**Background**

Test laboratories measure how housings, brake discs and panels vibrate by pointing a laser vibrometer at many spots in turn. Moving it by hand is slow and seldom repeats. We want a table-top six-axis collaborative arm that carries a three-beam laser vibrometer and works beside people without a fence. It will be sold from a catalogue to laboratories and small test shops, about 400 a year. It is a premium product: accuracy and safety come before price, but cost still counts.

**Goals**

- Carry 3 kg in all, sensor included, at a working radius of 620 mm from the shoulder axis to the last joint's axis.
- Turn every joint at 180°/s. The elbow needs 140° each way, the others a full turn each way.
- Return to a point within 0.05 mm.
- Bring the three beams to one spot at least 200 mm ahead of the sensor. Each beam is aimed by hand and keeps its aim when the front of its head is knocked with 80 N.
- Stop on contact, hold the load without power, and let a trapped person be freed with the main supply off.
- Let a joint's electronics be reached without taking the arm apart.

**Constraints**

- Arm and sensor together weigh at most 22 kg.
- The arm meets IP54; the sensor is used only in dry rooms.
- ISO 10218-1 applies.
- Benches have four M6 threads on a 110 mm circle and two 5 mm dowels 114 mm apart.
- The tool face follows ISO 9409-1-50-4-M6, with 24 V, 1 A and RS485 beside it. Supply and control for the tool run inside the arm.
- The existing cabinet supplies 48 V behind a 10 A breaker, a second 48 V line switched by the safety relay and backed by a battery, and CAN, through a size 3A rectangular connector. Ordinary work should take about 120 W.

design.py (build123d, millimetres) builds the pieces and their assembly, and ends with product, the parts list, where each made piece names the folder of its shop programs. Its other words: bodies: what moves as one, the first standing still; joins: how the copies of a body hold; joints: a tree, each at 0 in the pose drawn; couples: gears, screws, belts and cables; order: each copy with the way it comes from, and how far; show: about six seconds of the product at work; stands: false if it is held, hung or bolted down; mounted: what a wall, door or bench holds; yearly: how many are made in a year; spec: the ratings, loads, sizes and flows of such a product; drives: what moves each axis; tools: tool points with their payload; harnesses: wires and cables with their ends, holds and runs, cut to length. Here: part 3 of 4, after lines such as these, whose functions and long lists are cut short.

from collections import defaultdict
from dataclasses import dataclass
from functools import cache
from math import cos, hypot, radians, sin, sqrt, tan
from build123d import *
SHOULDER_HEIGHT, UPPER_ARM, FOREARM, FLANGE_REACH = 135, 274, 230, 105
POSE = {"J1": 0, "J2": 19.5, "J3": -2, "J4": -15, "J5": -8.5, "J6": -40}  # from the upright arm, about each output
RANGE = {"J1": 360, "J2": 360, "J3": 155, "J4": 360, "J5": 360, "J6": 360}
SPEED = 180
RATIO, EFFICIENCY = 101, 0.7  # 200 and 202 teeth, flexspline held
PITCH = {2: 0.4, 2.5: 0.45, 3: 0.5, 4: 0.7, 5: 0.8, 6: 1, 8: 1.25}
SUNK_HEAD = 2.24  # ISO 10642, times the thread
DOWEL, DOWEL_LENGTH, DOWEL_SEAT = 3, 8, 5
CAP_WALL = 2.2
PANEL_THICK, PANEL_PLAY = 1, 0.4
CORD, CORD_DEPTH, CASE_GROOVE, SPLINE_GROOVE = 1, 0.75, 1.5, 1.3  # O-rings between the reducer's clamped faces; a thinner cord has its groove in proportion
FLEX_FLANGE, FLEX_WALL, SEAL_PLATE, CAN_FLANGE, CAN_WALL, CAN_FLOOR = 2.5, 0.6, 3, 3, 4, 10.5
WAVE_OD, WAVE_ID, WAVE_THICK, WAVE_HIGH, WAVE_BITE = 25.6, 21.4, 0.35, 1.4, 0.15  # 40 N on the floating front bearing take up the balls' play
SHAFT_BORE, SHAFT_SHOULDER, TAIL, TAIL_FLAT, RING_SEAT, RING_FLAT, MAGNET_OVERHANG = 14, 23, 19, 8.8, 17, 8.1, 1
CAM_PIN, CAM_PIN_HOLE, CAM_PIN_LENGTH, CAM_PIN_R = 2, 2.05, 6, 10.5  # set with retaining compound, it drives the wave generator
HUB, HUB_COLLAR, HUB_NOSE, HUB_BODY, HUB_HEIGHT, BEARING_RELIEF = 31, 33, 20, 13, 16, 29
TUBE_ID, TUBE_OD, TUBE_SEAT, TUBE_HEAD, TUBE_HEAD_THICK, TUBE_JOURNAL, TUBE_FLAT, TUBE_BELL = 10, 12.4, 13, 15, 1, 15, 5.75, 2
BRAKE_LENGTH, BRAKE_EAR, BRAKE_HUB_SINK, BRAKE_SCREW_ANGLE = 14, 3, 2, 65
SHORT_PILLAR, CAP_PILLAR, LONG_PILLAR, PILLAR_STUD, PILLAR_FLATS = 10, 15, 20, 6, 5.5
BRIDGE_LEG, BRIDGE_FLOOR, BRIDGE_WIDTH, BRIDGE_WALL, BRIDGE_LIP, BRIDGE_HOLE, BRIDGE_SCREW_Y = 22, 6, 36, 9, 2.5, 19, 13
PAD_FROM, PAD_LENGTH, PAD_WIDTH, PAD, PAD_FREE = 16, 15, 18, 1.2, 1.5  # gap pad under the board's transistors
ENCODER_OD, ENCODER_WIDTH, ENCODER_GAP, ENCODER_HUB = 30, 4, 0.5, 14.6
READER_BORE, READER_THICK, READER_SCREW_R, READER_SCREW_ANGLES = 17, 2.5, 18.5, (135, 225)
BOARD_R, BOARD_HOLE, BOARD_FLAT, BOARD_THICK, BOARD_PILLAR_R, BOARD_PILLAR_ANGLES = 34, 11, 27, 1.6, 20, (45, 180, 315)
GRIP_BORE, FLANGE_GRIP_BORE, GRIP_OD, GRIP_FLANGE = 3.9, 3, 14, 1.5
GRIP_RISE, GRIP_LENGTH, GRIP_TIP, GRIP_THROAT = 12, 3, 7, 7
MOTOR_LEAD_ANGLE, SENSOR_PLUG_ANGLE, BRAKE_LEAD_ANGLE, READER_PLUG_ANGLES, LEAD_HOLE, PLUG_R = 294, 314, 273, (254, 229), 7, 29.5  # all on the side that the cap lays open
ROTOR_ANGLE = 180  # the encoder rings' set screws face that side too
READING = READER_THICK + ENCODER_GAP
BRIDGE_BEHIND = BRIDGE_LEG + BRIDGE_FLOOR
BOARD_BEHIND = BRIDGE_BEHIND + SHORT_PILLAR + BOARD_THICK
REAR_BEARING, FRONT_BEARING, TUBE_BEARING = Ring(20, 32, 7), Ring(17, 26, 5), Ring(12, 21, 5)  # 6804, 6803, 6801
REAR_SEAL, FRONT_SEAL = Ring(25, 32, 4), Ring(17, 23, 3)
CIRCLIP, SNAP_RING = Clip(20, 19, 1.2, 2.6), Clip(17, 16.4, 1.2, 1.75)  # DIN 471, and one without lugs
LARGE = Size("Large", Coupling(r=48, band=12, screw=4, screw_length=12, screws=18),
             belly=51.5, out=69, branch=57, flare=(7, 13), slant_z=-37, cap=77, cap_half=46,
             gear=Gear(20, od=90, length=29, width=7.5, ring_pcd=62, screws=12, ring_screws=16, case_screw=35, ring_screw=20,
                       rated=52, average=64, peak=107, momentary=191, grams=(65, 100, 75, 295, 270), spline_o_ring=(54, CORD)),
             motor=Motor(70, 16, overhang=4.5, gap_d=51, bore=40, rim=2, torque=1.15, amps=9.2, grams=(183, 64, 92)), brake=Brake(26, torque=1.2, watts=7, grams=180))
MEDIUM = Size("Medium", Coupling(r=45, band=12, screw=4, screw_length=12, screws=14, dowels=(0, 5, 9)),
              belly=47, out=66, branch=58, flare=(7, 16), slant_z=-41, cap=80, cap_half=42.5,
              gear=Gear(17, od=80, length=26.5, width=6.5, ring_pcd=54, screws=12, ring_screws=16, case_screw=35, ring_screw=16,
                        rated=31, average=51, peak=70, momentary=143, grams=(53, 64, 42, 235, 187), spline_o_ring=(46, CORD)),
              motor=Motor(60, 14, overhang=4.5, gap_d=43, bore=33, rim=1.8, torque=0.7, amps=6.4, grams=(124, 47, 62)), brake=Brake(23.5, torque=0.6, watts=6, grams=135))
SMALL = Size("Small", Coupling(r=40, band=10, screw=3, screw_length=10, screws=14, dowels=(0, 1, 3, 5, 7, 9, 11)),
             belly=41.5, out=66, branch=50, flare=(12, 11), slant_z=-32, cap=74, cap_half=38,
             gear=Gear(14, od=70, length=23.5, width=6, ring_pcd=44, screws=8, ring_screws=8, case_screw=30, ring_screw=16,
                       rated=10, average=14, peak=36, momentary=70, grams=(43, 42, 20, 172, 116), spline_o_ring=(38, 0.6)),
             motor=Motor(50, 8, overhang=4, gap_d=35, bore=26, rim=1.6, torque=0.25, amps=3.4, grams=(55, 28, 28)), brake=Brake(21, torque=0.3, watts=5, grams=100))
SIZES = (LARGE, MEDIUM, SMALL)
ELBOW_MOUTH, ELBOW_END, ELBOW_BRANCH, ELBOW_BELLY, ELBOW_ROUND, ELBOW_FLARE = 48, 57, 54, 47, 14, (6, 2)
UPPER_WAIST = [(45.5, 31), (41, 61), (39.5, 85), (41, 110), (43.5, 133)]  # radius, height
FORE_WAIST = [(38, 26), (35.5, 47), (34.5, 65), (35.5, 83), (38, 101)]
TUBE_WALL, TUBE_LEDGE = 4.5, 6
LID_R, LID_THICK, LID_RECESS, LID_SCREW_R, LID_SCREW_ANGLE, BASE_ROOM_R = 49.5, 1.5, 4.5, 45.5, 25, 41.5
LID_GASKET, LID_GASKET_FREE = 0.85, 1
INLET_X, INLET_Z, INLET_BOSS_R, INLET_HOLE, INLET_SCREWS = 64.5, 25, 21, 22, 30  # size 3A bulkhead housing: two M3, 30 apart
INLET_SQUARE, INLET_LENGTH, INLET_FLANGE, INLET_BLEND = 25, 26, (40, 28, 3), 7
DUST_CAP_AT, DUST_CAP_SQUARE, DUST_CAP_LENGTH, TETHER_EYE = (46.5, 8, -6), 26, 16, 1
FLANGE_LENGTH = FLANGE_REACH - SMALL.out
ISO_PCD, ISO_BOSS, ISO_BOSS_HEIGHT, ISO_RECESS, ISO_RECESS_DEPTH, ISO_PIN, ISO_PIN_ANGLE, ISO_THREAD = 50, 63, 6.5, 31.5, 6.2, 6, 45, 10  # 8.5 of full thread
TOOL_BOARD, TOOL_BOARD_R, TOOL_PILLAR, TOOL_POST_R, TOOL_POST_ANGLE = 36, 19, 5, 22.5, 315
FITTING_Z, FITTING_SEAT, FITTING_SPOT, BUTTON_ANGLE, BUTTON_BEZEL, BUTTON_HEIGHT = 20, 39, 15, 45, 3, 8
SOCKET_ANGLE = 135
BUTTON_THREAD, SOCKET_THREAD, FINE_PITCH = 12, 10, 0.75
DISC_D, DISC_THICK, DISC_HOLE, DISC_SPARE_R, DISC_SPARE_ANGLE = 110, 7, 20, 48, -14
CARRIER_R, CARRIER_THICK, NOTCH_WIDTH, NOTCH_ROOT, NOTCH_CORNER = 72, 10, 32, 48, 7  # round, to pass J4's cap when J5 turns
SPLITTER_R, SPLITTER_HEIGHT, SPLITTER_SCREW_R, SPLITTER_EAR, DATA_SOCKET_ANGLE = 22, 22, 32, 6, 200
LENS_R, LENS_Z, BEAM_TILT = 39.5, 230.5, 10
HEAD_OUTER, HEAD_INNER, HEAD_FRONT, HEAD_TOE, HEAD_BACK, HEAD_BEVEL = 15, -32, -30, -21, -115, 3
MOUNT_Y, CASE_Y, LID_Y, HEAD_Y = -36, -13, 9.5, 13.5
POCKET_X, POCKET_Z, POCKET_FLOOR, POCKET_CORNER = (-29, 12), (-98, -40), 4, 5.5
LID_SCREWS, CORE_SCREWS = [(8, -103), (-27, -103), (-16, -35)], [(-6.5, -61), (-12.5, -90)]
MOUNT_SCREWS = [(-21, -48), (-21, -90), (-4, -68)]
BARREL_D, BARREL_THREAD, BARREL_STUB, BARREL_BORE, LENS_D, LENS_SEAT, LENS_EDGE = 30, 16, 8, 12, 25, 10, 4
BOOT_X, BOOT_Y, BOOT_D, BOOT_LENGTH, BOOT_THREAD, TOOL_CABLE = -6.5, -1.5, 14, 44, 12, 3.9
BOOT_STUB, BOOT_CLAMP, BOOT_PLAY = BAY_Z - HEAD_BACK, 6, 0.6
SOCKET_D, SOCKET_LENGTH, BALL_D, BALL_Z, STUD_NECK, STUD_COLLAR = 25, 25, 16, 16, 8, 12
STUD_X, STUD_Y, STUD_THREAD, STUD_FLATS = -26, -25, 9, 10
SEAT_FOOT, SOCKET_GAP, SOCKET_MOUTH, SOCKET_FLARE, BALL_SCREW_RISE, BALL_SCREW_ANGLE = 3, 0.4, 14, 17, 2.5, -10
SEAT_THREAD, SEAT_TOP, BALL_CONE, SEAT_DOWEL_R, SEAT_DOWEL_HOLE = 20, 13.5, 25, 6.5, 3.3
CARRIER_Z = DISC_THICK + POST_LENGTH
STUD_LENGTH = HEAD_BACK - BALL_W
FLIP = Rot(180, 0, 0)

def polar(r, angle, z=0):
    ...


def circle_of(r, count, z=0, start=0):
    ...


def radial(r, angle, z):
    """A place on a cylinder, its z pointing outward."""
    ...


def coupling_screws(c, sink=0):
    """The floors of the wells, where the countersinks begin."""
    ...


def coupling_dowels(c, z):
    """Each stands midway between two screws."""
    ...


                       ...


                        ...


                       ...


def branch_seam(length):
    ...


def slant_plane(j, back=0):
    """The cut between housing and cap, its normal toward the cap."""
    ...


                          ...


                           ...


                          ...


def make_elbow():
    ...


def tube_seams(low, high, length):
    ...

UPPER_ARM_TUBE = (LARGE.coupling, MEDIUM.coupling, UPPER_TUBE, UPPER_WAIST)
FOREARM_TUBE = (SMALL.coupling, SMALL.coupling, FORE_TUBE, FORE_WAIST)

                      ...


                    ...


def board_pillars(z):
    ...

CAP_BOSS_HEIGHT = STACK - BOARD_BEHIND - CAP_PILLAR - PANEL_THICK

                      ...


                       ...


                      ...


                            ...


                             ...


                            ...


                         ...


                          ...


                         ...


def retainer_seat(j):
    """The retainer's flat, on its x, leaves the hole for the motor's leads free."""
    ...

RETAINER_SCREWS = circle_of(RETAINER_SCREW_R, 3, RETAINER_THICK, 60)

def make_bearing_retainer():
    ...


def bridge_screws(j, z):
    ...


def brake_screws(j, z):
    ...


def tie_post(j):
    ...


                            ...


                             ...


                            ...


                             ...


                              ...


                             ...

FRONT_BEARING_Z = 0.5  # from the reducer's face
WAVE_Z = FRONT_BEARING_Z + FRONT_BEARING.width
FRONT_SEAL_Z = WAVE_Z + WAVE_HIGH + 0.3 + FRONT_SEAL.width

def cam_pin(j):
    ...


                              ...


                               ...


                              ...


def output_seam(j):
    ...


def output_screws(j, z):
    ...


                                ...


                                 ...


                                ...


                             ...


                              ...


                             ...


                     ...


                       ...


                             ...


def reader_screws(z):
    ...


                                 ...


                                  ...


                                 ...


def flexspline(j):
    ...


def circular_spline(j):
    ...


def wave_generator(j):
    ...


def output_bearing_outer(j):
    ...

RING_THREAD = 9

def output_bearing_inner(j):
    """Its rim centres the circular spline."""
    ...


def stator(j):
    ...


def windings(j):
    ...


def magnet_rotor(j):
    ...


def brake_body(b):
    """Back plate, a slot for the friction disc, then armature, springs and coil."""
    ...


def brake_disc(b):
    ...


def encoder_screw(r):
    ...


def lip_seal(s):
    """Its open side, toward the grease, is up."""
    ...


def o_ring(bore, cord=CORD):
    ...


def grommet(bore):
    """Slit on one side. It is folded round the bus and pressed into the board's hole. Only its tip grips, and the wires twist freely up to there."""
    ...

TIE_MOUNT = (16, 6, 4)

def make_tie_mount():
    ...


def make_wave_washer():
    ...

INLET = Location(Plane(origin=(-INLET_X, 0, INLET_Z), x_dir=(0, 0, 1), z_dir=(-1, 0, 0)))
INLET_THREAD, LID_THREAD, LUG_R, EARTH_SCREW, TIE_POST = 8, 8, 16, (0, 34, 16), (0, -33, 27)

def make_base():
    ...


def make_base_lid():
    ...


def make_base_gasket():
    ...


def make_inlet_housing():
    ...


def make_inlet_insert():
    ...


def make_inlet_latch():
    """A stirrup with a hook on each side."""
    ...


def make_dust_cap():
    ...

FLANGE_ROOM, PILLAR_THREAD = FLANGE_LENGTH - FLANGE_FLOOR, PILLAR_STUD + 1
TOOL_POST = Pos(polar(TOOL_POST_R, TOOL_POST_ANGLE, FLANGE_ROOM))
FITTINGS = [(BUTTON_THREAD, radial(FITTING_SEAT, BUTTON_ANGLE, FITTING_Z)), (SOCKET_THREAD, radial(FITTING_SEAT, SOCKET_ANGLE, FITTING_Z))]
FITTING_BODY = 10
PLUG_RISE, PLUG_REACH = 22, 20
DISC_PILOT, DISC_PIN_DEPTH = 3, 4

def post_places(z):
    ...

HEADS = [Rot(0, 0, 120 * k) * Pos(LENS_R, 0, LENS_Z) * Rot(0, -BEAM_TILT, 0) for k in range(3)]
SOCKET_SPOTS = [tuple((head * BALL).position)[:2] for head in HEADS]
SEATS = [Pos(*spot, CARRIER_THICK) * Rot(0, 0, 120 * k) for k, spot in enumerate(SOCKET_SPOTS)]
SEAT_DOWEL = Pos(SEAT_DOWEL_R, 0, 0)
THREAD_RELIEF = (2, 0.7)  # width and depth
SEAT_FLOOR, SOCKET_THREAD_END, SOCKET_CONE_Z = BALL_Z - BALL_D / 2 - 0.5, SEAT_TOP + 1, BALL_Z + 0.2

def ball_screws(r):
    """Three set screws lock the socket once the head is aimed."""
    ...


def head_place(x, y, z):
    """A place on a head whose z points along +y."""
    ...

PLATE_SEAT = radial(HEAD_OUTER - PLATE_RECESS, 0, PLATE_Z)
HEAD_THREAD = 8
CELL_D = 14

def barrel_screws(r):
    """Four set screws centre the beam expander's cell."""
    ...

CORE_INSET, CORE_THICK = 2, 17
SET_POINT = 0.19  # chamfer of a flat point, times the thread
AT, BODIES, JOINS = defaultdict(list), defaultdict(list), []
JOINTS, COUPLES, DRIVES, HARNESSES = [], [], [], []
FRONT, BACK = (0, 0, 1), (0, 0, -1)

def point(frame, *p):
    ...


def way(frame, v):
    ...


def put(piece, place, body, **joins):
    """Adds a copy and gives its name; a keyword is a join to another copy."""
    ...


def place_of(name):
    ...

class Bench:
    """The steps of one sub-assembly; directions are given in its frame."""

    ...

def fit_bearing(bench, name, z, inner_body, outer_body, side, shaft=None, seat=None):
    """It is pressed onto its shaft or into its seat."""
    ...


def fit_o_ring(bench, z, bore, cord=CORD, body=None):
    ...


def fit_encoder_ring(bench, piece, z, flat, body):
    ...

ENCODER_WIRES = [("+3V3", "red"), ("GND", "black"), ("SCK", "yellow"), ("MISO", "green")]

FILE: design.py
class Joint:
    """One joint, built aside from its housing outward. Its output is turned by `turn` against the housing."""

    def __init__(self, axis, j, frame, turn, body, output_body, housing_moves=False):
        self.axis, self.j, self.frame, self.body = axis, j, frame, body
        size, rotor, turned_by, back = j.name, f"{axis} rotor", Rot(0, 0, turn), j.back_z
        self.output, spun = frame * turned_by, Rot(0, 0, ROTOR_ANGLE)
        self.seam = self.output * output_seam(j)
        self.bench = bench = Bench(axis, frame, body)
        self.housing = bench.fit(f"{size} housing")

        motor = Bench(f"{axis} motor can", frame, body)
        can = motor.fit(f"{size} motor can")
        stack = put(f"{size} stator", frame * Pos(0, 0, j.stack_z), body, glue=can)  # hot-cured epoxy, as a warm can would let a press fit go
        coils = put(f"{size} windings", frame * Pos(0, 0, j.stack_z), body)
        motor.step([stack, coils], FRONT, 30)
        rear_ring = fit_bearing(motor, "Rotor bearing", j.bearing_z, rotor, body, BACK)
        motor.fit("Bearing retainer", retainer_seat(j), BACK, 10)
        motor.fit_all("Countersunk screw M2.5x6", [retainer_seat(j) * p for p in RETAINER_SCREWS], BACK, 15)

        spindle = Bench(f"{axis} rotor shaft", frame, rotor)
        shaft = spindle.fit(f"{size} rotor shaft", spun, press=rear_ring)  # a sleeve backs the inner ring through the retainer
        spindle.fit("Dowel 2x6", spun * cam_pin(j) * Pos(0, 0, -CAM_PIN_LENGTH / 2), FRONT, 30, glue=shaft)
        magnets = spindle.fit(f"{size} magnet rotor", Pos(0, 0, j.stack_z), BACK, glue=shaft)
        motor.take(spindle, FRONT, 100)
        motor.spring_on("Circlip", Pos(0, 0, j.bearing_z - CIRCLIP.thick), rotor)
        bench.take(motor, FRONT, 110)

        sealing = Bench(f"{axis} seal plate", frame, body)
        sealing.fit("Lip seal", Pos(0, 0, j.flex_z + 0.5 - REAR_SEAL.width), FRONT, 10, press=sealing.fit(f"{size} seal plate"))
        fit_o_ring(sealing, j.flex_z, j.gear.case_o_ring)
        bench.take(sealing, FRONT)

        flex = bench.fit(f"{size} flexspline", side=FRONT)
        fit_o_ring(bench, j.flex_z + FLEX_FLANGE, j.gear.case_o_ring)
        bench.step([put(f"{size} output bearing outer ring", frame, body), put(f"{size} output bearing inner ring", self.output, output_body)], FRONT, 60)
        bench.fit_all(f"Screw M3x{j.gear.case_screw}", circle_of(j.gear.bolt_r, j.gear.screws, j.race_z), FRONT)
        fit_o_ring(bench, j.cam_z, *j.gear.spline_o_ring, output_body)
        spline = bench.fit(f"{size} circular spline", turned_by, FRONT, body=output_body)
        fit_o_ring(bench, j.gear_z, *j.gear.spline_o_ring, output_body)
        cam = bench.fit(f"{size} wave generator", spun, FRONT, body=rotor)
        fit_bearing(bench, "Front bearing", j.gear_z + FRONT_BEARING_Z, rotor, output_body, FRONT, shaft)
        bench.spring_on("Snap ring", Pos(0, 0, j.gear_z + WAVE_Z), rotor)
        bench.fit("Wave washer", Pos(0, 0, j.gear_z + WAVE_Z - WAVE_BITE), FRONT, 20, output_body)

        output = Bench(f"{axis} output flange", frame, output_body)
        self.flange = output.fit(f"{size} output flange", turned_by)
        hub = output.fit("Tube hub", Pos(0, 0, j.gear_z), BACK, 20, glue=self.flange)
        output.fit("Front lip seal", Pos(0, 0, j.gear_z + FRONT_SEAL_Z) * FLIP, BACK, 15, press=hub)
        output.fit(f"{size} slide ring", side=BACK, travel=10, snap=self.flange)
        output.fit("Wrist cable tube" if j is SMALL else "Cable tube", Pos(0, 0, j.gear_z + HUB_HEIGHT) * spun, FRONT, j.tube_length + 5, press=hub)
        bench.take(output, FRONT, j.tube_length + 5)
        bench.fit_all(f"Screw M3x{j.gear.ring_screw}", [turned_by * p for p in output_screws(j, j.out - j.coupling.depth)], FRONT, 30, output_body)

        self.tie_post = bench.fit("Long pillar", tie_post(j) * FLIP, BACK)
        brake = put(f"{size} brake", frame * Pos(0, 0, back), body)
        bench.step([brake, put(f"{size} brake disc", frame * Pos(0, 0, back) * spun, rotor)], BACK, 70)
        bench.fit_all("Screw M3x8", [p * FLIP for p in brake_screws(j, back - BRAKE_EAR)], BACK, 70)
        bridge_front, bridge_back = back - BRIDGE_LEG, back - BRIDGE_BEHIND
        fit_encoder_ring(bench, "Motor encoder ring", bridge_front + READING, RING_FLAT, rotor)

        sensing, readers = Bench(f"{axis} encoder bridge", frame, body), []
        bridge = sensing.fit(f"{size} encoder bridge")
        fit_bearing(sensing, "Tube bearing", bridge_front - TUBE_BEARING.width, output_body, body, FRONT, seat=bridge)
        for seat, side in ((Pos(0, 0, bridge_front), FRONT), (Pos(0, 0, bridge_back) * FLIP, BACK)):
            readers.append(sensing.fit("Encoder reader", seat, side, 30))
            sensing.fit_all("Screw M2x5", [seat * p for p in reader_screws(READER_THICK)], side, 30)
        bench.take(sensing, BACK)
        bench.fit_all("Screw M3x35", [p * FLIP for p in bridge_screws(j, bridge_back)], BACK)
        fit_encoder_ring(bench, "Output encoder ring", bridge_back - READING - ENCODER_WIDTH, TUBE_FLAT, output_body)
        bench.fit("Gap pad", Pos(PAD_FROM, 0, bridge_back - SHORT_PILLAR + PAD), BACK, glue=bridge)
        bench.fit_all("Short pillar", [p * FLIP for p in board_pillars(bridge_back)], BACK)
        self.board = bench.fit("Drive board", Pos(0, 0, bridge_back - SHORT_PILLAR) * Rot(0, 180, 0), BACK)
        self.built = bench.fit_all("Cap pillar", [p * FLIP for p in board_pillars(back - BOARD_BEHIND)], BACK)[-1]

        coil_r, coil_z = min(j.lead_r, j.motor.od / 2 - j.motor.rim - 1), j.stack_z - j.motor.overhang
        self.leads("motor", coils, polar(coil_r, MOTOR_LEAD_ANGLE, coil_z), BACK, [polar(j.lead_r, MOTOR_LEAD_ANGLE, back + z) for z in (CAN_FLOOR - 4, 0)], round(coil_z - back) + 21, "J3",
                   [(net, f"AWG18 PTFE {colour}", j.motor.amps) for net, colour in (("PH_U", "brown"), ("PH_V", "black"), ("PH_W", "grey"))], 1.8, fitted_in_place=True)
        self.leads("thermistor", coils, polar(coil_r - 2, MOTOR_LEAD_ANGLE + 5, coil_z), BACK, [polar(j.lead_r, MOTOR_LEAD_ANGLE + 5, back + z) for z in (CAN_FLOOR - 6, -2)],
                   round(coil_z - back) + 38, "J10", [("T_MOTOR", "AWG30 PTFE white", 0.01), ("GND", "AWG30 PTFE black", 0.01)], 0.8)
        self.leads("brake", brake, polar(j.brake.r - 2, BRAKE_LEAD_ANGLE, back - BRAKE_LENGTH), BACK, [], 21, "J4",
                   [("+48V_SAFE", "AWG26 PTFE yellow", 0.15), ("BRAKE", "AWG26 PTFE blue", 0.15)], 1.5)
        for what, reader, z, angle, via, length, ref, select in (
                ("motor encoder", readers[0], bridge_front + READER_THICK / 2, READER_PLUG_ANGLES[0], [], 23, "J5", "CS_MOTOR"),
                ("output encoder", readers[1], bridge_back - READER_THICK / 2, READER_PLUG_ANGLES[1] + 22, [polar(26, READER_PLUG_ANGLES[1] + 8, bridge_front)], 32, "J6", "CS_OUTPUT")):
            self.leads(what, reader, polar(ENCODER_OD / 2, angle, z), polar(1, angle), via, length, ref,
                       [(net, f"AWG30 PTFE {colour}", 0.03) for net, colour in ENCODER_WIRES + [(select, "white")]], 0.8)

        parent, child, sense = (output_body, body, BACK) if housing_moves else (body, output_body, FRONT)
        JOINTS.append({"name": axis, "type": "hinge", "on": parent, "moves": child, "at": point(frame, 0, 0, j.race_z - 7), "axis": way(frame, sense),
                       "range": [-RANGE[axis] - POSE[axis], RANGE[axis] - POSE[axis]]})
        JOINTS.append({"name": rotor, "type": "hinge", "on": body, "moves": rotor, "at": point(frame, 0, 0, j.bearing_z + REAR_BEARING.width / 2), "axis": way(frame, FRONT)})
        COUPLES.append({"follows": rotor, "drive": axis, "ratio": RATIO, "between": [cam, flex if housing_moves else spline], "unit": True})
        DRIVES.append({"joint": axis, "by": [stack, magnets], "rated": j.torque, "peak": j.gear.peak, "speed": SPEED, "brake": True})

    def leads(self, what, unit, at, out, via, length, ref, wires, pitch, **plug):
        """The leads that a motor, brake or reader comes with, to its plug on the drive board."""
        row = way(self.frame, (-at[1] / hypot(*at[:2]), at[0] / hypot(*at[:2]), 0))
        HARNESSES.append({"name": f"{self.axis} {what}", "after": self.built,
                          "ends": {"unit": {"on": unit, "by": "lead", "at": point(self.frame, *at), "out": way(self.frame, out), "pitch": pitch, "row": row},
                                   "plug": {"board": self.board, "ref": ref, **plug}},
                          "runs": [["unit", length, *[point(self.frame, *p) for p in via], "plug"]],
                          "wires": [[net, f"unit.{k}", f"plug.{k}", wire, amps] for k, (net, wire, amps) in enumerate(wires, 1)]})

    def over_board(self, *points):
        """Points in the board's x and y, at a height over its top."""
        return [point(place_of(self.board), x, y, BOARD_THICK + height) for x, y, height in points]

    def through_tube(self):
        return [point(self.frame, 0, 0, z) for z in (self.j.back_z, self.j.gear_z + HUB_HEIGHT - 4)]

    def past_motor(self):
        """The way from the tie on the pillar, beside the motor can, into the branch."""
        return [point(self.frame, 0, self.j.can_r + 3.5, self.j.back_z + 1), point(self.frame, 0, self.j.can_r + 7, -3)]

    def out_of_branch(self):
        return self.past_motor() + [point(self.frame, 0, self.j.branch + 10, 0)]

    def close(self, order, grip="Grommet"):
        j, bench = self.j, Bench(self.axis, self.frame, self.body)
        self.grommet = put(grip, place_of(self.board), self.body, press=self.board)
        bench.fit(f"{j.name} gasket", Location(slant_plane(j)), tuple(slant_plane(j).z_dir), 80, glue=self.housing)
        shell = bench.fit(f"{j.name} cap", side=BACK, travel=80)
        bench.fit_all("Button screw M3x8", [p * FLIP for p in board_pillars(PANEL_THICK - j.cap + CAP_BOSS_HEIGHT - CAP_WALL)], BACK, 20)
        bench.fit(f"{j.name} cap panel", Pos(0, 0, -j.cap), BACK, 10, glue=shell)  # on tape that seals the holes and peels off for service
        order.steps += [{"put": [self.grommet], "in_place": "opened"}] + bench.steps


def couple(held, j, seam, body, male, female, coming, side):
    """Closes a coupling: the dowels go into the spigot, then come the next group, the screws, tightened crosswise in three rounds, and the band."""
    bench, c = Bench("", seam, body), j.coupling
    for place in coupling_dowels(c, c.length - DOWEL_SEAT):
        bench.fit("Dowel 3x8", place, FRONT, 12, press=male)
    if side == BACK:
        coming.steps += bench.steps
        bench.steps = []
    bench.take(coming, side, 30)
    bench.fit_radial(f"Countersunk screw M{c.screw}x{c.screw_length}", coupling_screws(c, (c.well - SUNK_HEAD * c.screw) / 2))
    cover = put(f"{j.name} band", seam, body, press=female)
    held.steps += bench.steps + [{"put": [cover], "in_place": "opened"}]
    return cover


# ---------------------------------------------------------------- base
ORDER = Bench("arm", Location(), "base")
foot = Bench("foot", Location(), "base")
BASE = foot.fit("Base")
INSERT = put("Inlet insert", INLET, "base")
foot.step([put("Inlet housing", INLET, "base"), INSERT, put("Inlet latch", INLET, "base")], (-1, 0, 0), 20)
foot.fit("Screw M3x10", INLET * Pos(-INLET_SCREWS / 2, 0, INLET_FLANGE[2]), (-1, 0, 0), 14)
EARTH = foot.fit("Screw M4x8", Pos(EARTH_SCREW) * Pos(0, 0, -0.8) * FLIP, BACK, 30)
BASE_POST = foot.fit("Long pillar", Pos(TIE_POST) * FLIP, BACK, 30)
ORDER.take(foot)

# ---------------------------------------------------------------- arm
def housing_on(seam, j):
    """The frame of the housing whose branch lies at that seam."""
    return seam * branch_seam(j.branch).inverse()


J1 = Joint("J1", LARGE, Pos(0, 0, SHOULDER_HEIGHT) * Rot(0, 0, POSE["J1"]) * FLIP, POSE["J1"], "shoulder", "base", housing_moves=True)
J2 = Joint("J2", LARGE, J1.frame * branch_seam(LARGE.branch) * output_seam(LARGE).inverse() * Rot(0, 0, 180 - POSE["J2"]), POSE["J2"] - 180, "upper arm", "shoulder", housing_moves=True)
UPPER_LOW, UPPER_HIGH = [J2.frame * branch_seam(LARGE.branch) * seam for _, seam in tube_seams(*UPPER_ARM_TUBE[:3])]

J3 = Joint("J3", MEDIUM, housing_on(UPPER_HIGH, MEDIUM), POSE["J3"], "upper arm", "forearm")
ELBOW_FRAME = J3.seam * Pos(0, 0, -ELBOW_MOUTH)
FORE_LOW, FORE_HIGH = [ELBOW_FRAME * branch_seam(ELBOW_BRANCH) * seam for _, seam in tube_seams(*FOREARM_TUBE[:3])]
J4 = Joint("J4", SMALL, housing_on(FORE_HIGH, SMALL), POSE["J4"] + 180, "forearm", "wrist 1")
J5 = Joint("J5", SMALL, housing_on(J4.seam, SMALL), POSE["J5"] + 90, "wrist 1", "wrist 2")
J6 = Joint("J6", SMALL, housing_on(J5.seam, SMALL), POSE["J6"] - 90, "wrist 2", "flange")
elbow = Bench("elbow", ELBOW_FRAME, "forearm")
upper, fore = Bench("upper arm tube", UPPER_LOW, "upper arm"), Bench("forearm tube", FORE_LOW, "forearm")
UPPER, ELBOW, FORE = upper.fit("Upper arm"), elbow.fit("Elbow"), fore.fit("Forearm")
for link, tube, (r, z) in ((upper, UPPER, min(UPPER_WAIST)), (fore, FORE, min(FORE_WAIST))):
    link.mount = put("Tie mount", link.frame * radial(TUBE_WALL - r, 0, z), link.body, glue=tube)
    link.steps.append({"put": [link.mount], "path": [way(link.frame, (10, 0, 0)), way(link.frame, (0, 0, -z - 20))]})

wrist_end = Bench("tool flange", J6.seam * FLIP, "flange")
TOOL_FLANGE = wrist_end.fit("Tool flange")
BUTTON, TOOL_SOCKET = [wrist_end.fit_radial(piece, [place])[0] for piece, (_, place) in zip(("Guide button", "Tool socket"), FITTINGS)]
FLANGE_POST = wrist_end.fit("Long pillar", TOOL_POST * FLIP, BACK)
wrist_end.fit_all("Tool board pillar", [p * FLIP for p in circle_of(TOOL_BOARD_R, 4, FLANGE_ROOM)], BACK)
TOOL_IO = wrist_end.fit("Tool board", Pos(0, 0, FLANGE_ROOM - TOOL_PILLAR) * Rot(0, 0, BUTTON_ANGLE) * FLIP, BACK)
TOOL_IO_SCREWS = wrist_end.fit_all("Screw M2.5x5", [p * FLIP for p in circle_of(TOOL_BOARD_R, 4, FLANGE_ROOM - TOOL_PILLAR - BOARD_THICK)], BACK)

# A joint's output is coupled before its branch, which would stand in the driver's way.
CLOSED = {"J6": couple(J6.bench, SMALL, J6.seam, "flange", TOOL_FLANGE, J6.flange, wrist_end, BACK),
          "J5": couple(J5.bench, SMALL, J5.seam, "wrist 2", J6.housing, J5.flange, J6.bench, BACK),
          "J4": couple(J4.bench, SMALL, J4.seam, "wrist 1", J5.housing, J4.flange, J5.bench, BACK),
          "forearm high": couple(fore, SMALL, FORE_HIGH, "forearm", J4.housing, FORE, J4.bench, BACK),
          "J3": couple(J3.bench, MEDIUM, J3.seam, "forearm", ELBOW, J3.flange, elbow, BACK),
          "J1": couple(ORDER, LARGE, J1.seam, "base", BASE, J1.flange, J1.bench, FRONT),
          "J2": couple(ORDER, LARGE, J2.seam, "shoulder", J1.housing, J2.flange, J2.bench, FRONT),
          "upper arm low": couple(ORDER, LARGE, UPPER_LOW, "upper arm", J2.housing, UPPER, upper, FRONT),
          "upper arm high": couple(ORDER, MEDIUM, UPPER_HIGH, "upper arm", J3.housing, UPPER, J3.bench, BACK),
          "forearm low": couple(ORDER, SMALL, FORE_LOW, "forearm", ELBOW, FORE, fore, FRONT)}
for joint in (J1, J2, J3, J4, J5):
    joint.close(ORDER)
J6.close(ORDER, "Flange bus grommet")
ORDER.fit("Dust cap", INLET, (-1, 0, 0), 6)
ORDER.fit("Screw M3x10", INLET * Pos(INLET_SCREWS / 2, 0, INLET_FLANGE[2] + TETHER_EYE), (-1, 0, 0), 14)
LID_Z = LID_RECESS - LID_GASKET - LID_THICK
ORDER.fit("Base gasket", Pos(0, 0, LID_RECESS - LID_GASKET_FREE), BACK, 10)
ORDER.fit("Base lid", Pos(0, 0, LID_Z), BACK, 10)
ORDER.fit_all("Button screw M3x8", [p * FLIP for p in circle_of(LID_SCREW_R, 4, LID_Z, LID_SCREW_ANGLE)], BACK, 16)

# ---------------------------------------------------------------- laser tool
TOOL = wrist_end.frame * Pos(0, 0, FLANGE_LENGTH)
BALL_SCREW_TIP = sqrt(BALL_D ** 2 / 4 - (BALL_SCREW_RISE - 4 * (0.5 - SET_POINT)) ** 2)


def laser_head(number, frame):
    head = Bench(f"laser head {number}", frame, "flange")
    head.fit("Head mount")
    head.fit("Head plate", PLATE_SEAT, (1, 0, 0), 5, glue=head.fit("Head case", side=(0, 1, 0), travel=10))
    head.fit_all("Countersunk screw M3x10", [head_place(x, CASE_Y + POCKET_FLOOR, z) for x, z in MOUNT_SCREWS], (0, 1, 0), 35)
    optics = Bench(f"lens barrel {number}", frame, "flange")
    barrel = optics.fit("Lens barrel")
    optics.fit("Expander cell", side=FRONT, travel=30)
    optics.fit_radial("Set screw M3x8", barrel_screws(CELL_D / 2 + 8))
    optics.fit("Lens", side=FRONT, travel=15, glue=barrel)
    optics.fit("Lens ring", side=FRONT, travel=15, glue=barrel)
    head.take(optics, FRONT, 20)
    cover = Bench(f"head lid {number}", frame, "flange")
    head.core = cover.fit("Interferometer")
    cover.fit("Head lid", side=(0, 1, 0), travel=10)
    cover.fit_all("Black screw M3x10", [head_place(x, HEAD_Y, z) for x, z in CORE_SCREWS], (0, 1, 0), 15)
    head.take(cover, (0, 1, 0), 30)
    head.fit_all("Black screw M3x10", [head_place(x, HEAD_Y, z) for x, z in LID_SCREWS], (0, 1, 0), 15)
    head.boot = head.fit("Cable boot", Pos(BOOT_X, BOOT_Y, HEAD_BACK), BACK, 50)  # slid along the cable, which went through its empty hole
    return head


def ball_head(number, frame):
    unit = Bench(f"ball head {number}", frame, "flange")
    unit.fit("Ball socket")
    unit.fit("Ball stud", Pos(0, 0, BALL_Z) * Rot(0, -BEAM_TILT, 0), BACK, 50)
    unit.steps[-1]["turn"] = {"at": point(frame, 0, 0, BALL_Z), "axis": way(frame, (0, 1, 0)), "angle": BEAM_TILT}
    unit.fit("Dowel 3x8", SEAT_DOWEL * Pos(0, 0, DOWEL_SEAT - DOWEL_LENGTH), BACK, 12, press=unit.fit("Ball seat", side=BACK, travel=15))
    return unit


tool, adapter, carrier = Bench("tool", TOOL, "flange"), Bench("adapter", TOOL, "flange"), Bench("carrier", TOOL * Pos(0, 0, CARRIER_Z), "flange")
DISC = adapter.fit("Adapter disc")
adapter.fit("Dowel 6x8", Pos(polar(ISO_PCD / 2, ISO_PIN_ANGLE, DISC_PIN_DEPTH - 8)), BACK, 12, press=DISC)
adapter.fit_all("Post", post_places(DISC_THICK), FRONT, 10)
adapter.fit_all("Countersunk screw M5x16", [p * FLIP for p in post_places(0)], BACK, 22)
carrier.fit("Carrier plate")
for k, seat in enumerate(SEATS):
    carrier.take(ball_head(k + 1, carrier.frame * seat), FRONT, 10)
carrier.fit_all("Countersunk screw M5x16", [Pos(*spot) * FLIP for spot in SOCKET_SPOTS], BACK, 22)
SPLITTER = carrier.fit("Splitter", side=BACK, travel=10)
carrier.fit_all("Countersunk screw M4x16", circle_of(SPLITTER_SCREW_R, 3, CARRIER_THICK), FRONT, 45)
tool.take(adapter, FRONT, 15)
tool.fit_all("Countersunk screw M6x14", circle_of(ISO_PCD / 2, 4, DISC_THICK), FRONT, 75)
tool.take(carrier, FRONT, 30)
tool.fit_all("Countersunk screw M5x16", post_places(CARRIER_Z + CARRIER_THICK), FRONT, 45)
LASERS = [laser_head(k + 1, TOOL * place) for k, place in enumerate(HEADS)]
for head, place, seat in zip(LASERS, HEADS, SEATS):
    tool.take(head, way(place, FRONT), STUD_THREAD + 1)  # the stud is screwed in by its flats while the socket is slack
    tool.fit_radial("Set screw M4x5", [Pos(0, 0, CARRIER_Z) * seat * p for p in ball_screws(BALL_SCREW_TIP + 5)])
PLUG_PLACE = Pos(0, 0, -FLANGE_LENGTH) * FITTINGS[1][1]
TOOL_PLUG = tool.fit_radial("Tool plug", [PLUG_PLACE])[0]
ORDER.steps += tool.steps

# ================================================================ wiring
# Rails, both from the cabinet, which has the braking resistor:
#   +48V, behind a 10 A breaker, feeds the motor bridges, and through a 1 A fuse on J6's board the tool board, which makes 24 V, 1 A.
#     The controller shares out 480 W: J2 and J3 together lift their loads at full speed with 440 W, and a peak of 15 A lasts under a second.
#   +48V_SAFE, behind a 1 A fuse and the safety relay, feeds the brake coils and the 12 V of the gate drivers. It opens the brakes with 48 V, then holds them with 24 V.
# The emergency stop opens both. No motor can feed +48V_SAFE, so the bridges lose their gate supply and the brakes close, whatever a controller does.
# Rescue: with +48V off, the cabinet's release button feeds +48V_SAFE from its battery. That wakes the boards, whose 3.3 V comes from either rail, and opens no brake.
#   One joint at a time is let go, for as long as its key on the pendant is held, or, with its cap off, SW1 on its board. The board first shorts the motor through the lower transistors:
#   0.05 N m s on the rotor let J2 sink at 5 degrees a second under 63 N m. Above 10 degrees a second the brake closes again.
# Drive board: J1, J11 and J7 bus through the cable tube, J2 and J8 bus through the branch, J9 flange bus, J3 motor, J10 its thermistor, J4 brake, J5 motor encoder, J6 output encoder.
# Tool board: J1 flange bus, J2 tool socket with 24 V and RS485 for the tool's settings, J3 hand-guiding button and its lamp.
# Through a joint the wires lie loose, only the CAN pair twisted in itself, in a slack PTFE braid that keeps them off tube and casting. They are laid straight at mid-range.
#   The 130 from grip to tube mouth alone take 360 degrees with 2770 degrees a metre, of the 2990 that AWG22 bears; the bow from there to the tie takes a share too.
PAIR = [("+48V", "AWG22 PTFE flex red", 5), ("GND", "AWG22 PTFE flex black", 5)]
POWER = 2 * PAIR
SIGNAL = [("+48V_SAFE", "AWG26 PTFE flex yellow", 0.8), ("CANH", "AWG26 PTFE flex white", 0.05), ("CANL", "AWG26 PTFE flex blue", 0.05)]
FLANGE_BUS = [("+48V_TOOL", "AWG24 PTFE flex red", 0.6), ("GND", "AWG24 PTFE flex black", 0.6), ("CANH", "AWG24 PTFE flex white", 0.05), ("CANL", "AWG24 PTFE flex blue", 0.05)]
TOOL_CORES = [("+24V", "brown"), ("RS485_A", "white"), ("GND", "blue"), ("RS485_B", "black")]
BUTTON_CORES = [("BUTTON", "yellow"), ("LAMP", "green"), ("GND", "black")]
HEAD_CORES = [("+24V", "brown"), ("GND", "white"), ("DATA_P", "green"), ("DATA_N", "yellow"), ("CLOCK_P", "grey"), ("CLOCK_N", "pink")]


@dataclass
class BusEnd:
    """Where a section of the bus ends: its hold, the plugs with their tails from there, and each wire's pin."""
    name: str
    hold: dict
    plugs: dict
    tails: list
    pins: list


def board_end(joint, name, hold, *plugs):
    """A plug is its socket, its wires, and the length and way of its tail."""
    keyed = "white mark from the tube, red from the branch; the two power plugs from the tube are wired alike"
    return BusEnd(name, hold, {f"{name} {ref}": {"board": joint.board, "ref": ref, "after": joint.grommet, "keyed": keyed} for ref, *_ in plugs},
                  [[f"{name} {ref}", length, *joint.over_board(*via), name] for ref, _, length, via in plugs],
                  [f"{name} {ref}.{k + 1}" for ref, wires, *_ in plugs for k in range(len(wires))])


def tube_end(joint, *plugs):
    """The grommet keeps the twist from the crimps. The plugs, 9 at most over corners and latch, pass the tube one after another, so a section is made and tested whole."""
    hold = {"by": joint.grommet, "at": joint.over_board((0, 0, GRIP_RISE - GRIP_LENGTH / 2))[0], "along": way(joint.frame, FRONT), "after": joint.grommet}
    plugs = plugs or (("J1", PAIR, 30, [(1, -9, 7), (-1, -5, 16)]), ("J11", PAIR, 35, [(-1, -13, 7), (-4, -5, 16)]), ("J7", SIGNAL, 23, [(6, 1, 17)]))
    return board_end(joint, f"{joint.axis} grip", hold, *plugs)


def branch_end(joint, **more):
    y = joint.j.brake.bolt_r + 7
    hold = {"tie": joint.tie_post, "at": point(joint.frame, 0, y, joint.j.back_z - BRAKE_LENGTH - 2), "along": way(joint.frame, FRONT), **more}
    return board_end(joint, f"{joint.axis} tie", hold, ("J2", POWER, 55, [(3, 17, 6), (2, BOARD_FLAT + 4, 0)]), ("J8", SIGNAL, 50, [(-4, BOARD_FLAT, 13), (-2, BOARD_FLAT + 4, 0)]))


def link_tie(link):
    return {"tie": link.mount, "at": point(place_of(link.mount), 0, 0, TIE_MOUNT[2] + 2.5), "along": way(link.frame, FRONT)}


def bus_section(name, after, a, trunk, b, wires=POWER + SIGNAL, cover="braid", **holds):
    HARNESSES.append({"name": name, "after": after, "ends": a.plugs | b.plugs, "holds": {a.name: a.hold, b.name: b.hold, **holds},
                      "runs": [*a.tails, {"via": [a.name, *trunk, b.name], "cover": cover}, *b.tails],
                      "wires": [[net, start, end, wire, amps] for (net, wire, amps), start, end in zip(wires, a.pins, b.pins)]})


def tube_to_branch(name, first, second, length):
    """Tied in while the second joint is built, and threaded through the first joint's tube when the two are coupled."""
    bus_section(name, second.tie_post, tube_end(first), [length, *first.through_tube(), *second.past_motor()[::-1]], branch_end(second))


def inlet_end(z):
    return {"on": INSERT, "by": "solder", "at": point(INLET, z, 0, 0), "out": [1, 0, 0], "row": [0, 1, 0], "pitch": 2.2}


AT_INLET = BusEnd("tie", {"tie": BASE_POST, "at": point(Pos(TIE_POST), 0, 6, -13), "along": [0, 0, -1]}, {"inlet": inlet_end(2)},
                  [["tie", 86, [-10, -22, 8], [-40, 0, INLET_Z + 2], "inlet"]], [f"inlet.{k + 1}" for k in range(len(POWER + SIGNAL))])
bus_section("Base bus", CLOSED["J1"], tube_end(J1), [198, *J1.through_tube(), [0, -3, 52], [0, -20, 31]], AT_INLET)
HARNESSES.append({"name": "Earth", "after": EARTH, "runs": [["inlet", 88, [-35, 2, INLET_Z - 6], [-8, 12, EARTH_SCREW[2] - 2], "screw"]],
                  "ends": {"inlet": inlet_end(-5), "screw": {"on": EARTH, "by": "ring M4", "at": list(EARTH_SCREW), "out": [0, -1, 0], "row": [0, 0, -1]}},
                  "wires": [["PE", "inlet.1", "screw.1", "0.75 mm2 green-yellow"]]})
tube_to_branch("Shoulder bus", J2, J1, 183)
bus_section("Upper arm bus", upper.mount, branch_end(J2, after=CLOSED["upper arm low"]), [140, *J2.out_of_branch(), "waist", 140, *J3.out_of_branch()[::-1]], branch_end(J3, after=CLOSED["upper arm high"]),
            cover="twisted", waist=link_tie(upper))
bus_section("Forearm bus", J4.tie_post, tube_end(J3), [300, *J3.through_tube(), point(ELBOW_FRAME, 0, 10, 10), point(FORE_LOW, -10, 0, 0), "waist", 115, *J4.out_of_branch()[::-1]],
            branch_end(J4), waist=link_tie(fore) | {"after": CLOSED["forearm high"]})
tube_to_branch("Wrist 1 bus", J4, J5, 175)
tube_to_branch("Wrist 2 bus", J5, J6, 175)
AT_TOOL_BOARD = BusEnd("tie", {"tie": FLANGE_POST, "at": point(wrist_end.frame, *polar(TOOL_POST_R, TOOL_POST_ANGLE - 12, 10)), "along": way(wrist_end.frame, BACK)},
                       {"plug": {"board": TOOL_IO, "ref": "J1"}}, [["tie", 29, point(wrist_end.frame, *polar(15, 310, 3)), "plug"]], [f"plug.{k + 1}" for k in range(len(FLANGE_BUS))])
bus_section("Flange bus", TOOL_IO_SCREWS[-1], tube_end(J6, ("J9", FLANGE_BUS, 23, [(-2, 6, 17)])),
            [173, *J6.through_tube(), *[point(wrist_end.frame, *polar(r, angle, z)) for r, angle, z in ((6, 230, 10), (16, 265, 15), (22, 290, 17))]], AT_TOOL_BOARD, FLANGE_BUS)
for name, unit, angle, ref, cores, size, amps, length in (("Tool socket", TOOL_SOCKET, SOCKET_ANGLE, "J2", TOOL_CORES, "AWG26", 1, 29),
                                                          ("Guide button", BUTTON, BUTTON_ANGLE, "J3", BUTTON_CORES, "AWG28", 0.01, 31)):
    HARNESSES.append({"name": name, "after": TOOL_IO_SCREWS[-1],
                      "ends": {"unit": {"on": unit, "by": "lead", "at": point(place_of(unit), 0, 0, -FITTING_BODY), "out": way(place_of(unit), BACK),
                                        "row": way(place_of(unit), (0, 1, 0)), "pitch": 1}, "plug": {"board": TOOL_IO, "ref": ref}},
                      "runs": [["unit", length, *[point(wrist_end.frame, *polar(r, angle, z)) for r, z in ((23, 14), (18, 6))], "plug"]],
                      "wires": [[net, f"unit.{k}", f"plug.{k}", f"{size} PTFE {colour}", amps] for k, (net, colour) in enumerate(cores, 1)]})


def tool_cable(name, far_end, angle, run, kind, cores, amps, **holds):
    """The splitter's terminals lie inside it, behind a gland for each cable that also takes its screen"""
    z = CARRIER_Z - SPLITTER_HEIGHT + 6
    HARNESSES.append({"name": name, "ends": {"far": far_end, "box": {"on": SPLITTER, "by": "spring", "pitch": 1, "row": way(TOOL, FRONT), "at": point(TOOL, *polar(SPLITTER_R, angle, z)), "out": way(TOOL, polar(1, angle))}},
                      "holds": holds, "runs": [["far", *run, "box"]],
                      "cables": [{"kind": kind, "d": TOOL_CABLE, "from": "far", "to": "box",
                                  "cores": [[net, str(k), str(k), colour, amps] for k, (net, colour) in enumerate(cores, 1)]}]})


for k, head in enumerate(LASERS):
    tool_cable(f"Laser head {k + 1}", {"on": head.core, "by": "mould", "at": point(head.frame, BOOT_X, BOOT_Y, POCKET_Z[0] + CORE_INSET), "out": way(head.frame, BACK)}, 120 * k,
               [22, "gland", 95, point(place_of(head.boot), 0, 0, -BOOT_LENGTH), point(TOOL, *polar(56, 120 * k, CARRIER_Z - 11))], "3x2x0.08 screened cable", HEAD_CORES, 0.15,
               gland={"by": head.boot, "at": point(place_of(head.boot), 0, 0, -BOOT_CLAMP / 2), "along": way(head.frame, BACK)})
tool_cable("Tool lead", {"on": TOOL_SOCKET, "drawn": TOOL_PLUG, "by": "M8 4", "at": point(TOOL * PLUG_PLACE, -PLUG_REACH, 0, PLUG_RISE), "out": way(TOOL, FRONT)},
           90, [102, point(TOOL, *polar(62, 130, 18)), point(TOOL, *polar(54, 102, 42))], "2x2x0.14 screened cable", TOOL_CORES, 0.55)

# ================================================================ parts list
SILVER, BLUE_GREY, BLACK = "#dcdddd paint", "#6f7895 paint", "#1c1c1e anodised"
PIECES = {}


def made(name, material, finish, threads=(), **more):
    PIECES[name] = {"folder": name.lower().replace(" ", "_"), "material": material, "finish": finish, **({"threads": list(threads)} if threads else {}), **more}


def bought(name, sold_as, material, finish, grams, threads=(), **more):
    PIECES[name] = {"bought": sold_as, "material": material, "finish": finish, "grams": round(grams, 1), **({"threads": list(threads)} if threads else {}), **more}


def thread(place, d, length, male=False, pitch=None):
    """Runs from the place's origin along its z."""
    return {"male": male, "d": d, "pitch": pitch or PITCH[d], "from": point(place, 0, 0, 0), "to": point(place, 0, 0, length)}


# The A356 castings are heat treated to T6 before they are machined
for j in SIZES:
    g, m, b = j.gear, j.motor, j.brake
    made(f"{j.name} housing", "aluminium A356", SILVER)
    made(f"{j.name} cap", "ABS", "#6f7895 plastic")
    made(f"{j.name} cap panel", "ABS", "#6f7895 plastic")
    made(f"{j.name} gasket", "foam", "#6f7895 rubber")
    made(f"{j.name} band", "silicone", "#dcdddd plastic")
    made(f"{j.name} motor can", "aluminium 6061-T6", "aluminium")
    made(f"{j.name} seal plate", "aluminium 6061-T6", "aluminium")
    made(f"{j.name} rotor shaft", "steel C45", "bright steel")
    made(f"{j.name} output flange", *(("steel C45", "nickel") if j is LARGE else ("aluminium 7075-T6", "#c8c8c8 anodised")))
    made(f"{j.name} slide ring", "PTFE", "white plastic", flexible=True)
    made(f"{j.name} encoder bridge", "aluminium 6061-T6", "aluminium")
    gear_set = f"strain wave reducer, high-torque hat component set {g.size}, 100 to 1, {g.rated} N m rated, {g.average} average, {g.peak} peak, {g.momentary} momentary"
    bought(f"{j.name} flexspline", gear_set, "alloy steel", "bright steel", g.grams[0])
    bought(f"{j.name} circular spline", gear_set, "ductile iron", "grey steel", g.grams[1])
    bought(f"{j.name} wave generator", gear_set, "bearing steel", "bright steel", g.grams[2])
    bearing = f"bolted crossed roller bearing {2 * g.pitch_r + 2:.0f} x {g.od} x {j.race_z - j.flex_z - FLEX_FLANGE:.0f}, sealed"
    bought(f"{j.name} output bearing outer ring", bearing, "bearing steel", "bright steel", g.grams[3])
    bought(f"{j.name} output bearing inner ring", bearing, "bearing steel", "bright steel", g.grams[4], [thread(p, 3, -RING_THREAD) for p in output_screws(j, j.cam_z)])
    motor_kit = f"frameless torque motor {m.od} x {m.stack}, bore {m.bore}, {m.torque} N m, 48 V, with thermistor"
    bought(f"{j.name} stator", motor_kit, "laminated silicon steel", "steel", m.grams[0])
    bought(f"{j.name} windings", motor_kit, "copper, potted", "copper", m.grams[1])
    bought(f"{j.name} magnet rotor", motor_kit, "steel ring with neodymium magnets", "nickel", m.grams[2])
    unit = f"slim spring-applied brake {b.torque} N m, 48 V {b.watts} W, bore {TAIL}, {2 * b.r} x {BRAKE_LENGTH}"
    bought(f"{j.name} brake", unit, "steel", "blackened steel", 0.87 * b.grams)
    bought(f"{j.name} brake disc", unit, "steel", "grey steel", 0.13 * b.grams)
    PIECES.update({f"O-ring {bore}x{cord}": {"bought": f"ORING {bore}x{cord}"} for bore, cord in ((g.case_o_ring, CORD), g.spline_o_ring)})
for name in ("Upper arm", "Elbow", "Forearm"):
    made(name, "aluminium A356", SILVER)
made("Base", "aluminium A356", BLUE_GREY)
made("Base lid", "aluminium 5052-H32", "aluminium")
for name in ("Tube hub", "Bearing retainer"):
    made(name, "aluminium 6061-T6", "aluminium")
made("Base gasket", "rubber EPDM", "black rubber")
for name in ("Cable tube", "Wrist cable tube"):
    made(name, "stainless steel 304", "stainless steel")
made("Drive board", "FR4", "green")
made("Tool board", "FR4", "green")
made("Tool flange", "aluminium 6061-T6", "#a6a5a4 anodised")
made("Post", "stainless steel 303", "stainless steel")
for name in ("Adapter disc", "Carrier plate", "Head lid", "Lens ring"):
    made(name, "aluminium 6061-T6", BLACK)
made("Head plate", "aluminium 5052-H32", "aluminium")
made("Ball seat", "aluminium 6061-T6", BLACK, [thread(Pos(0, 0, SEAT_TOP), SEAT_THREAD, SEAT_FOOT + THREAD_RELIEF[0] - SEAT_TOP, male=True, pitch=1)])
made("Ball socket", "aluminium 6061-T6", BLACK, [thread(Pos(0, 0, SOCKET_THREAD_END), SEAT_THREAD, SEAT_FOOT + SOCKET_GAP - SOCKET_THREAD_END, pitch=1)])
made("Ball stud", "free-cutting steel 11SMnPb30", "blackened steel", [thread(Pos(0, 0, STUD_LENGTH + 2), 6, STUD_THREAD - 2, male=True)])
made("Head mount", "aluminium 6061-T6", BLACK, [thread(Pos(STUD_X, STUD_Y, HEAD_BACK), 6, STUD_THREAD + 2)])
made("Head case", "aluminium 6061-T6", BLACK, [thread(Pos(0, 0, HEAD_FRONT), BARREL_THREAD, POCKET_Z[1] - HEAD_FRONT, pitch=1)])
made("Lens barrel", "aluminium 6061-T6", BLACK, [thread(Pos(0, 0, HEAD_FRONT - BARREL_STUB), BARREL_THREAD, BARREL_STUB - THREAD_RELIEF[0], male=True, pitch=1)])
bought("Wave washer", f"wave spring washer for bearing 6000, {WAVE_OD} x {WAVE_ID} x {WAVE_THICK}, free height 2.1, 40 N at {WAVE_HIGH}", "spring steel", "bright steel", 0.4, flexible=True)
for name, kind, clip, grams in (("Circlip", "shaft circlip DIN 471", CIRCLIP, 1.3), ("Snap ring", "flat wire snap ring for shafts, SW", SNAP_RING, 0.9)):
    bought(name, f"{kind} {clip.shaft} x {clip.thick}, groove {clip.groove} x {clip.width}", "spring steel", "blackened steel", grams)
for name, s, grams in (("Lip seal", REAR_SEAL, 2), ("Front lip seal", FRONT_SEAL, 1.3)):
    bought(name, f"rotary shaft seal {s.bore} x {s.od} x {s.width}", "rubber NBR", "black rubber", grams)
for name, bore in (("Grommet", GRIP_BORE), ("Flange bus grommet", FLANGE_GRIP_BORE)):
    bought(name, f"slit sleeved strain relief grommet, {GRIP_RISE} long, for a hole of {BOARD_HOLE} and a cable of {bore}", "rubber EPDM", "black rubber", 1)
bought("Tie mount", "cable tie mount 16 x 6 x 4, for bonding", "PA6", "white plastic", 0.3)
bought("Gap pad", f"thermal gap pad {PAD_LENGTH} x {PAD_WIDTH} x {PAD_FREE}, 5 W/mK, insulating, self-adhesive", "silicone", "grey rubber", 1.2)
for name, bore, track, grams in (("Motor encoder ring", RING_SEAT, "14 bit", 14), ("Output encoder ring", TUBE_BEARING.bore, "absolute 19 bit", 19)):
    bought(name, f"magnetic encoder ring {ENCODER_OD}, bore {bore}, tapped for a set screw, axial track, {track}", "steel", "blackened steel", grams,
           [thread(encoder_screw(bore / 2), 2, (ENCODER_OD - bore) / 2)])
bought("Encoder reader", "magnetic encoder reader, two heads, multiturn by a Wiegand counter that needs no supply, 3.3 V, SPI, with leads", "glass-epoxy board", "black plastic", 3)
for name, d, length, grams in (("Long pillar", 3, LONG_PILLAR, 4), ("Cap pillar", 3, CAP_PILLAR, 3), ("Short pillar", 3, SHORT_PILLAR, 2), ("Tool board pillar", 2.5, TOOL_PILLAR, 0.9)):
    bought(name, f"male-female hexagon standoff M{d} x {length} + {PILLAR_STUD}, steel", "steel", "zinc steel", grams,
           [thread(Pos(0, 0, -0.75), d, 0.75 - PILLAR_STUD, male=True), thread(Pos(0, 0, length), d, -min(length - 0.5, 7))])
INLET_UNIT = "rectangular bulkhead connector size 3A, 7 pins and earth, 10 A, IP65, with gasket and latch"
bought("Inlet housing", INLET_UNIT, "zinc", BLUE_GREY, 34)
bought("Inlet insert", INLET_UNIT, "PC", "#2c3040 plastic", 12)
bought("Inlet latch", INLET_UNIT, "steel", BLUE_GREY, 10)
bought("Dust cap", "dust cap for connector size 3A, with tether", "PA6", "#6f7895 plastic", 5)
bought("Guide button", "push button 12 mm, momentary, 3 V lamp, IP65, with leads", "stainless steel", "stainless steel", 8, [thread(Location(), BUTTON_THREAD, -FITTING_BODY, True, FINE_PITCH)])
bought("Tool socket", "circular panel socket M8 A, 4 pins, 30 V, 3 A, screw-in, with leads", "brass, nickel plated", "nickel", 6,
       [thread(Location(), SOCKET_THREAD, -FITTING_BODY, True, FINE_PITCH), thread(Pos(0, 0, 3), 8, -7, pitch=1)])
bought("Tool plug", "angled cable plug M8 A, 4 pins, 30 V, 3 A", "PA6", "black plastic", 9, [thread(Pos(0, 0, 3), 8, -7, True, 1)])
bought("Splitter", "three-channel acquisition hub for interferometer modules, common clock, 100 Mbit/s Ethernet on M12 D, 24 V 2 W, brass inserts M4", "PA6", "black plastic", 55,
       [thread(p, 4, -SPLITTER_EAR) for p in circle_of(SPLITTER_SCREW_R, 3)])
bought("Interferometer", "laser Doppler interferometer module, sealed, 24 V 3.5 W, 10 Mbit/s data pair and clock input", "aluminium", "aluminium", 75, [thread(head_place(x, LID_Y, z), 3, -HEAD_THREAD) for x, z in CORE_SCREWS])
bought("Expander cell", "beam expander lens, mounted, 14 x 8", "glass", "clear glass", 3)  # the set screws bear on its metal mount
bought("Lens", "plano-convex lens 25 mm, coated", "glass", "clear glass", 6)
bought("Cable boot", "cable gland M12 x 1 with long bend guard", "PA6", "black plastic", 8, [thread(Location(), BOOT_THREAD, BOOT_STUB, True, 1)])
PIECES.update({f"{name} bearing {which} ring": {"bought": f"BEARING {size}"} for name, size in (("Rotor", 6804), ("Front", 6803), ("Tube", 6801)) for which in ("inner", "outer")})
PIECES.update({f"Screw {size}": {"bought": f"ISO4762 {size}"} for size in ("M2x5", "M2.5x5", "M3x8", "M3x10", "M3x16", "M3x20", "M3x30", "M3x35", "M4x8")})
PIECES.update({f"Countersunk screw {size}": {"bought": f"ISO10642 {size}"} for size in ("M2.5x6", "M3x10", "M4x12")})
PIECES.update({f"Countersunk screw {size}": {"bought": f"ISO10642 {size}", "finish": "stainless steel"} for size in ("M4x16", "M5x16", "M6x14")})
PIECES.update({f"Set screw {size}": {"bought": f"ISO4026 {size}", "finish": "stainless steel"} for size in ("M2x5", "M3x8", "M4x5")})
PIECES.update({f"Dowel {size}": {"bought": f"ISO2338 {size}"} for size in ("2x6", "3x8", "6x8")})
PIECES.update({"Button screw M3x8": {"bought": "ISO7380 M3x8"}, "Black screw M3x10": {"bought": "ISO10642 M3x10", "finish": "blackened steel"}})


def copies(piece, shape):
    return [place * shape for place in AT[piece]]


if __name__ == "__main__":
    assembly = Compound(children=[
        *copies("Base", make_base()),  # Base
        *copies("Base lid", make_base_lid()),  # Base lid
        *copies("Base gasket", make_base_gasket()),  # Base gasket
        *copies("Inlet housing", make_inlet_housing()),  # Inlet housing
        *copies("Inlet insert", make_inlet_insert()),  # Inlet insert
        *copies("Inlet latch", make_inlet_latch()),  # Inlet latch
        *copies("Dust cap", make_dust_cap()),  # Dust cap
        *copies("Upper arm", make_upper_arm()),  # Upper arm
        *copies("Elbow", make_elbow()),  # Elbow
        *copies("Forearm", make_forearm()),  # Forearm
        *copies("Large housing", make_large_housing()),  # Large housing
        *copies("Large cap", make_large_cap()),  # Large cap
        *copies("Large cap panel", make_large_cap_panel()),  # Large cap panel
        *copies("Large gasket", make_large_gasket()),  # Large gasket
        *copies("Large band", make_large_band()),  # Large band
        *copies("Large motor can", make_large_motor_can()),  # Large motor can
        *copies("Large seal plate", make_large_seal_plate()),  # Large seal plate
        *copies("Large rotor shaft", make_large_rotor_shaft()),  # Large rotor shaft
        *copies("Large output flange", make_large_output_flange()),  # Large output flange
        *copies("Large slide ring", make_large_slide_ring()),  # Large slide ring
        *copies("Large flexspline", flexspline(LARGE)),  # Large flexspline
        *copies("Large circular spline", circular_spline(LARGE)),  # Large circular spline
        *copies("Large wave generator", wave_generator(LARGE)),  # Large wave generator
        *copies("Large output bearing outer ring", output_bearing_outer(LARGE)),  # Large output bearing outer ring
        *copies("Large output bearing inner ring", output_bearing_inner(LARGE)),  # Large output bearing inner ring
        *copies("Large stator", stator(LARGE)),  # Large stator
        *copies("Large windings", windings(LARGE)),  # Large windings
        *copies("Large magnet rotor", magnet_rotor(LARGE)),  # Large magnet rotor
        *copies("Medium housing", make_medium_housing()),  # Medium housing
        *copies("Medium cap", make_medium_cap()),  # Medium cap
        *copies("Medium cap panel", make_medium_cap_panel()),  # Medium cap panel
        *copies("Medium gasket", make_medium_gasket()),  # Medium gasket
        *copies("Medium band", make_medium_band()),  # Medium band
        *copies("Medium motor can", make_medium_motor_can()),  # Medium motor can
        *copies("Medium seal plate", make_medium_seal_plate()),  # Medium seal plate
        *copies("Medium rotor shaft", make_medium_rotor_shaft()),  # Medium rotor shaft
        *copies("Medium output flange", make_medium_output_flange()),  # Medium output flange
        *copies("Medium slide ring", make_medium_slide_ring()),  # Medium slide ring
        *copies("Medium flexspline", flexspline(MEDIUM)),  # Medium flexspline
        *copies("Medium circular spline", circular_spline(MEDIUM)),  # Medium circular spline
        *copies("Medium wave generator", wave_generator(MEDIUM)),  # Medium wave generator
        *copies("Medium output bearing outer ring", output_bearing_outer(MEDIUM)),  # Medium output bearing outer ring
        *copies("Medium output bearing inner ring", output_bearing_inner(MEDIUM)),  # Medium output bearing inner ring
        *copies("Medium stator", stator(MEDIUM)),  # Medium stator
        *copies("Medium windings", windings(MEDIUM)),  # Medium windings
        *copies("Medium magnet rotor", magnet_rotor(MEDIUM)),  # Medium magnet rotor
        *copies("Small housing", make_small_housing()),  # Small housing
        *copies("Small cap", make_small_cap()),  # Small cap
        *copies("Small cap panel", make_small_cap_panel()),  # Small cap panel
        *copies("Small gasket", make_small_gasket()),  # Small gasket

        *copies("Small band", make_small_band()),  # Small band
        *copies("Small motor can", make_small_motor_can()),  # Small motor can
        *copies("Small seal plate", make_small_seal_plate()),  # Small seal plate
        *copies("Small rotor shaft", make_small_rotor_shaft()),  # Small rotor shaft
        *copies("Small output flange", make_small_output_flange()),  # Small output flange
        *copies("Small slide ring", make_small_slide_ring()),  # Small slide ring
        *copies("Small flexspline", flexspline(SMALL)),  # Small flexspline
        *copies("Small circular spline", circular_spline(SMALL)),  # Small circular spline
        *copies("Small wave generator", wave_generator(SMALL)),  # Small wave generator
        *copies("Small output bearing outer ring", output_bearing_outer(SMALL)),  # Small output bearing outer ring
        *copies("Small output bearing inner ring", output_bearing_inner(SMALL)),  # Small output bearing inner ring
        *copies("Small stator", stator(SMALL)),  # Small stator
        *copies("Small windings", windings(SMALL)),  # Small windings
        *copies("Small magnet rotor", magnet_rotor(SMALL)),  # Small magnet rotor
        *copies("Large encoder bridge", make_large_encoder_bridge()),  # Large encoder bridge
        *copies("Large brake", brake_body(LARGE.brake)),  # Large brake
        *copies("Large brake disc", brake_disc(LARGE.brake)),  # Large brake disc
        *copies("O-ring 77x1", o_ring(LARGE.gear.case_o_ring)),  # O-ring 77x1
        *copies("O-ring 54x1", o_ring(*LARGE.gear.spline_o_ring)),  # O-ring 54x1
        *copies("Medium encoder bridge", make_medium_encoder_bridge()),  # Medium encoder bridge
        *copies("Medium brake", brake_body(MEDIUM.brake)),  # Medium brake
        *copies("Medium brake disc", brake_disc(MEDIUM.brake)),  # Medium brake disc
        *copies("O-ring 67x1", o_ring(MEDIUM.gear.case_o_ring)),  # O-ring 67x1
        *copies("O-ring 46x1", o_ring(*MEDIUM.gear.spline_o_ring)),  # O-ring 46x1
        *copies("Small encoder bridge", make_small_encoder_bridge()),  # Small encoder bridge
        *copies("Small brake", brake_body(SMALL.brake)),  # Small brake
        *copies("Small brake disc", brake_disc(SMALL.brake)),  # Small brake disc
        *copies("O-ring 57x1", o_ring(SMALL.gear.case_o_ring)),  # O-ring 57x1
        *copies("O-ring 38x0.6", o_ring(*SMALL.gear.spline_o_ring)),  # O-ring 38x0.6
        *copies("Tube hub", make_tube_hub()),  # Tube hub
        *copies("Cable tube", make_cable_tube()),  # Cable tube
        *copies("Wrist cable tube", make_wrist_cable_tube()),  # Wrist cable tube
        *copies("Grommet", grommet(GRIP_BORE)),  # Grommet
        *copies("Flange bus grommet", grommet(FLANGE_GRIP_BORE)),  # Flange bus grommet
        *copies("Tie mount", make_tie_mount()),  # Tie mount
        *copies("Lip seal", lip_seal(REAR_SEAL)),  # Lip seal
        *copies("Front lip seal", lip_seal(FRONT_SEAL)),  # Front lip seal
        *copies("Wave washer", make_wave_washer()),  # Wave washer
        *copies("Bearing retainer", make_bearing_retainer()),  # Bearing retainer
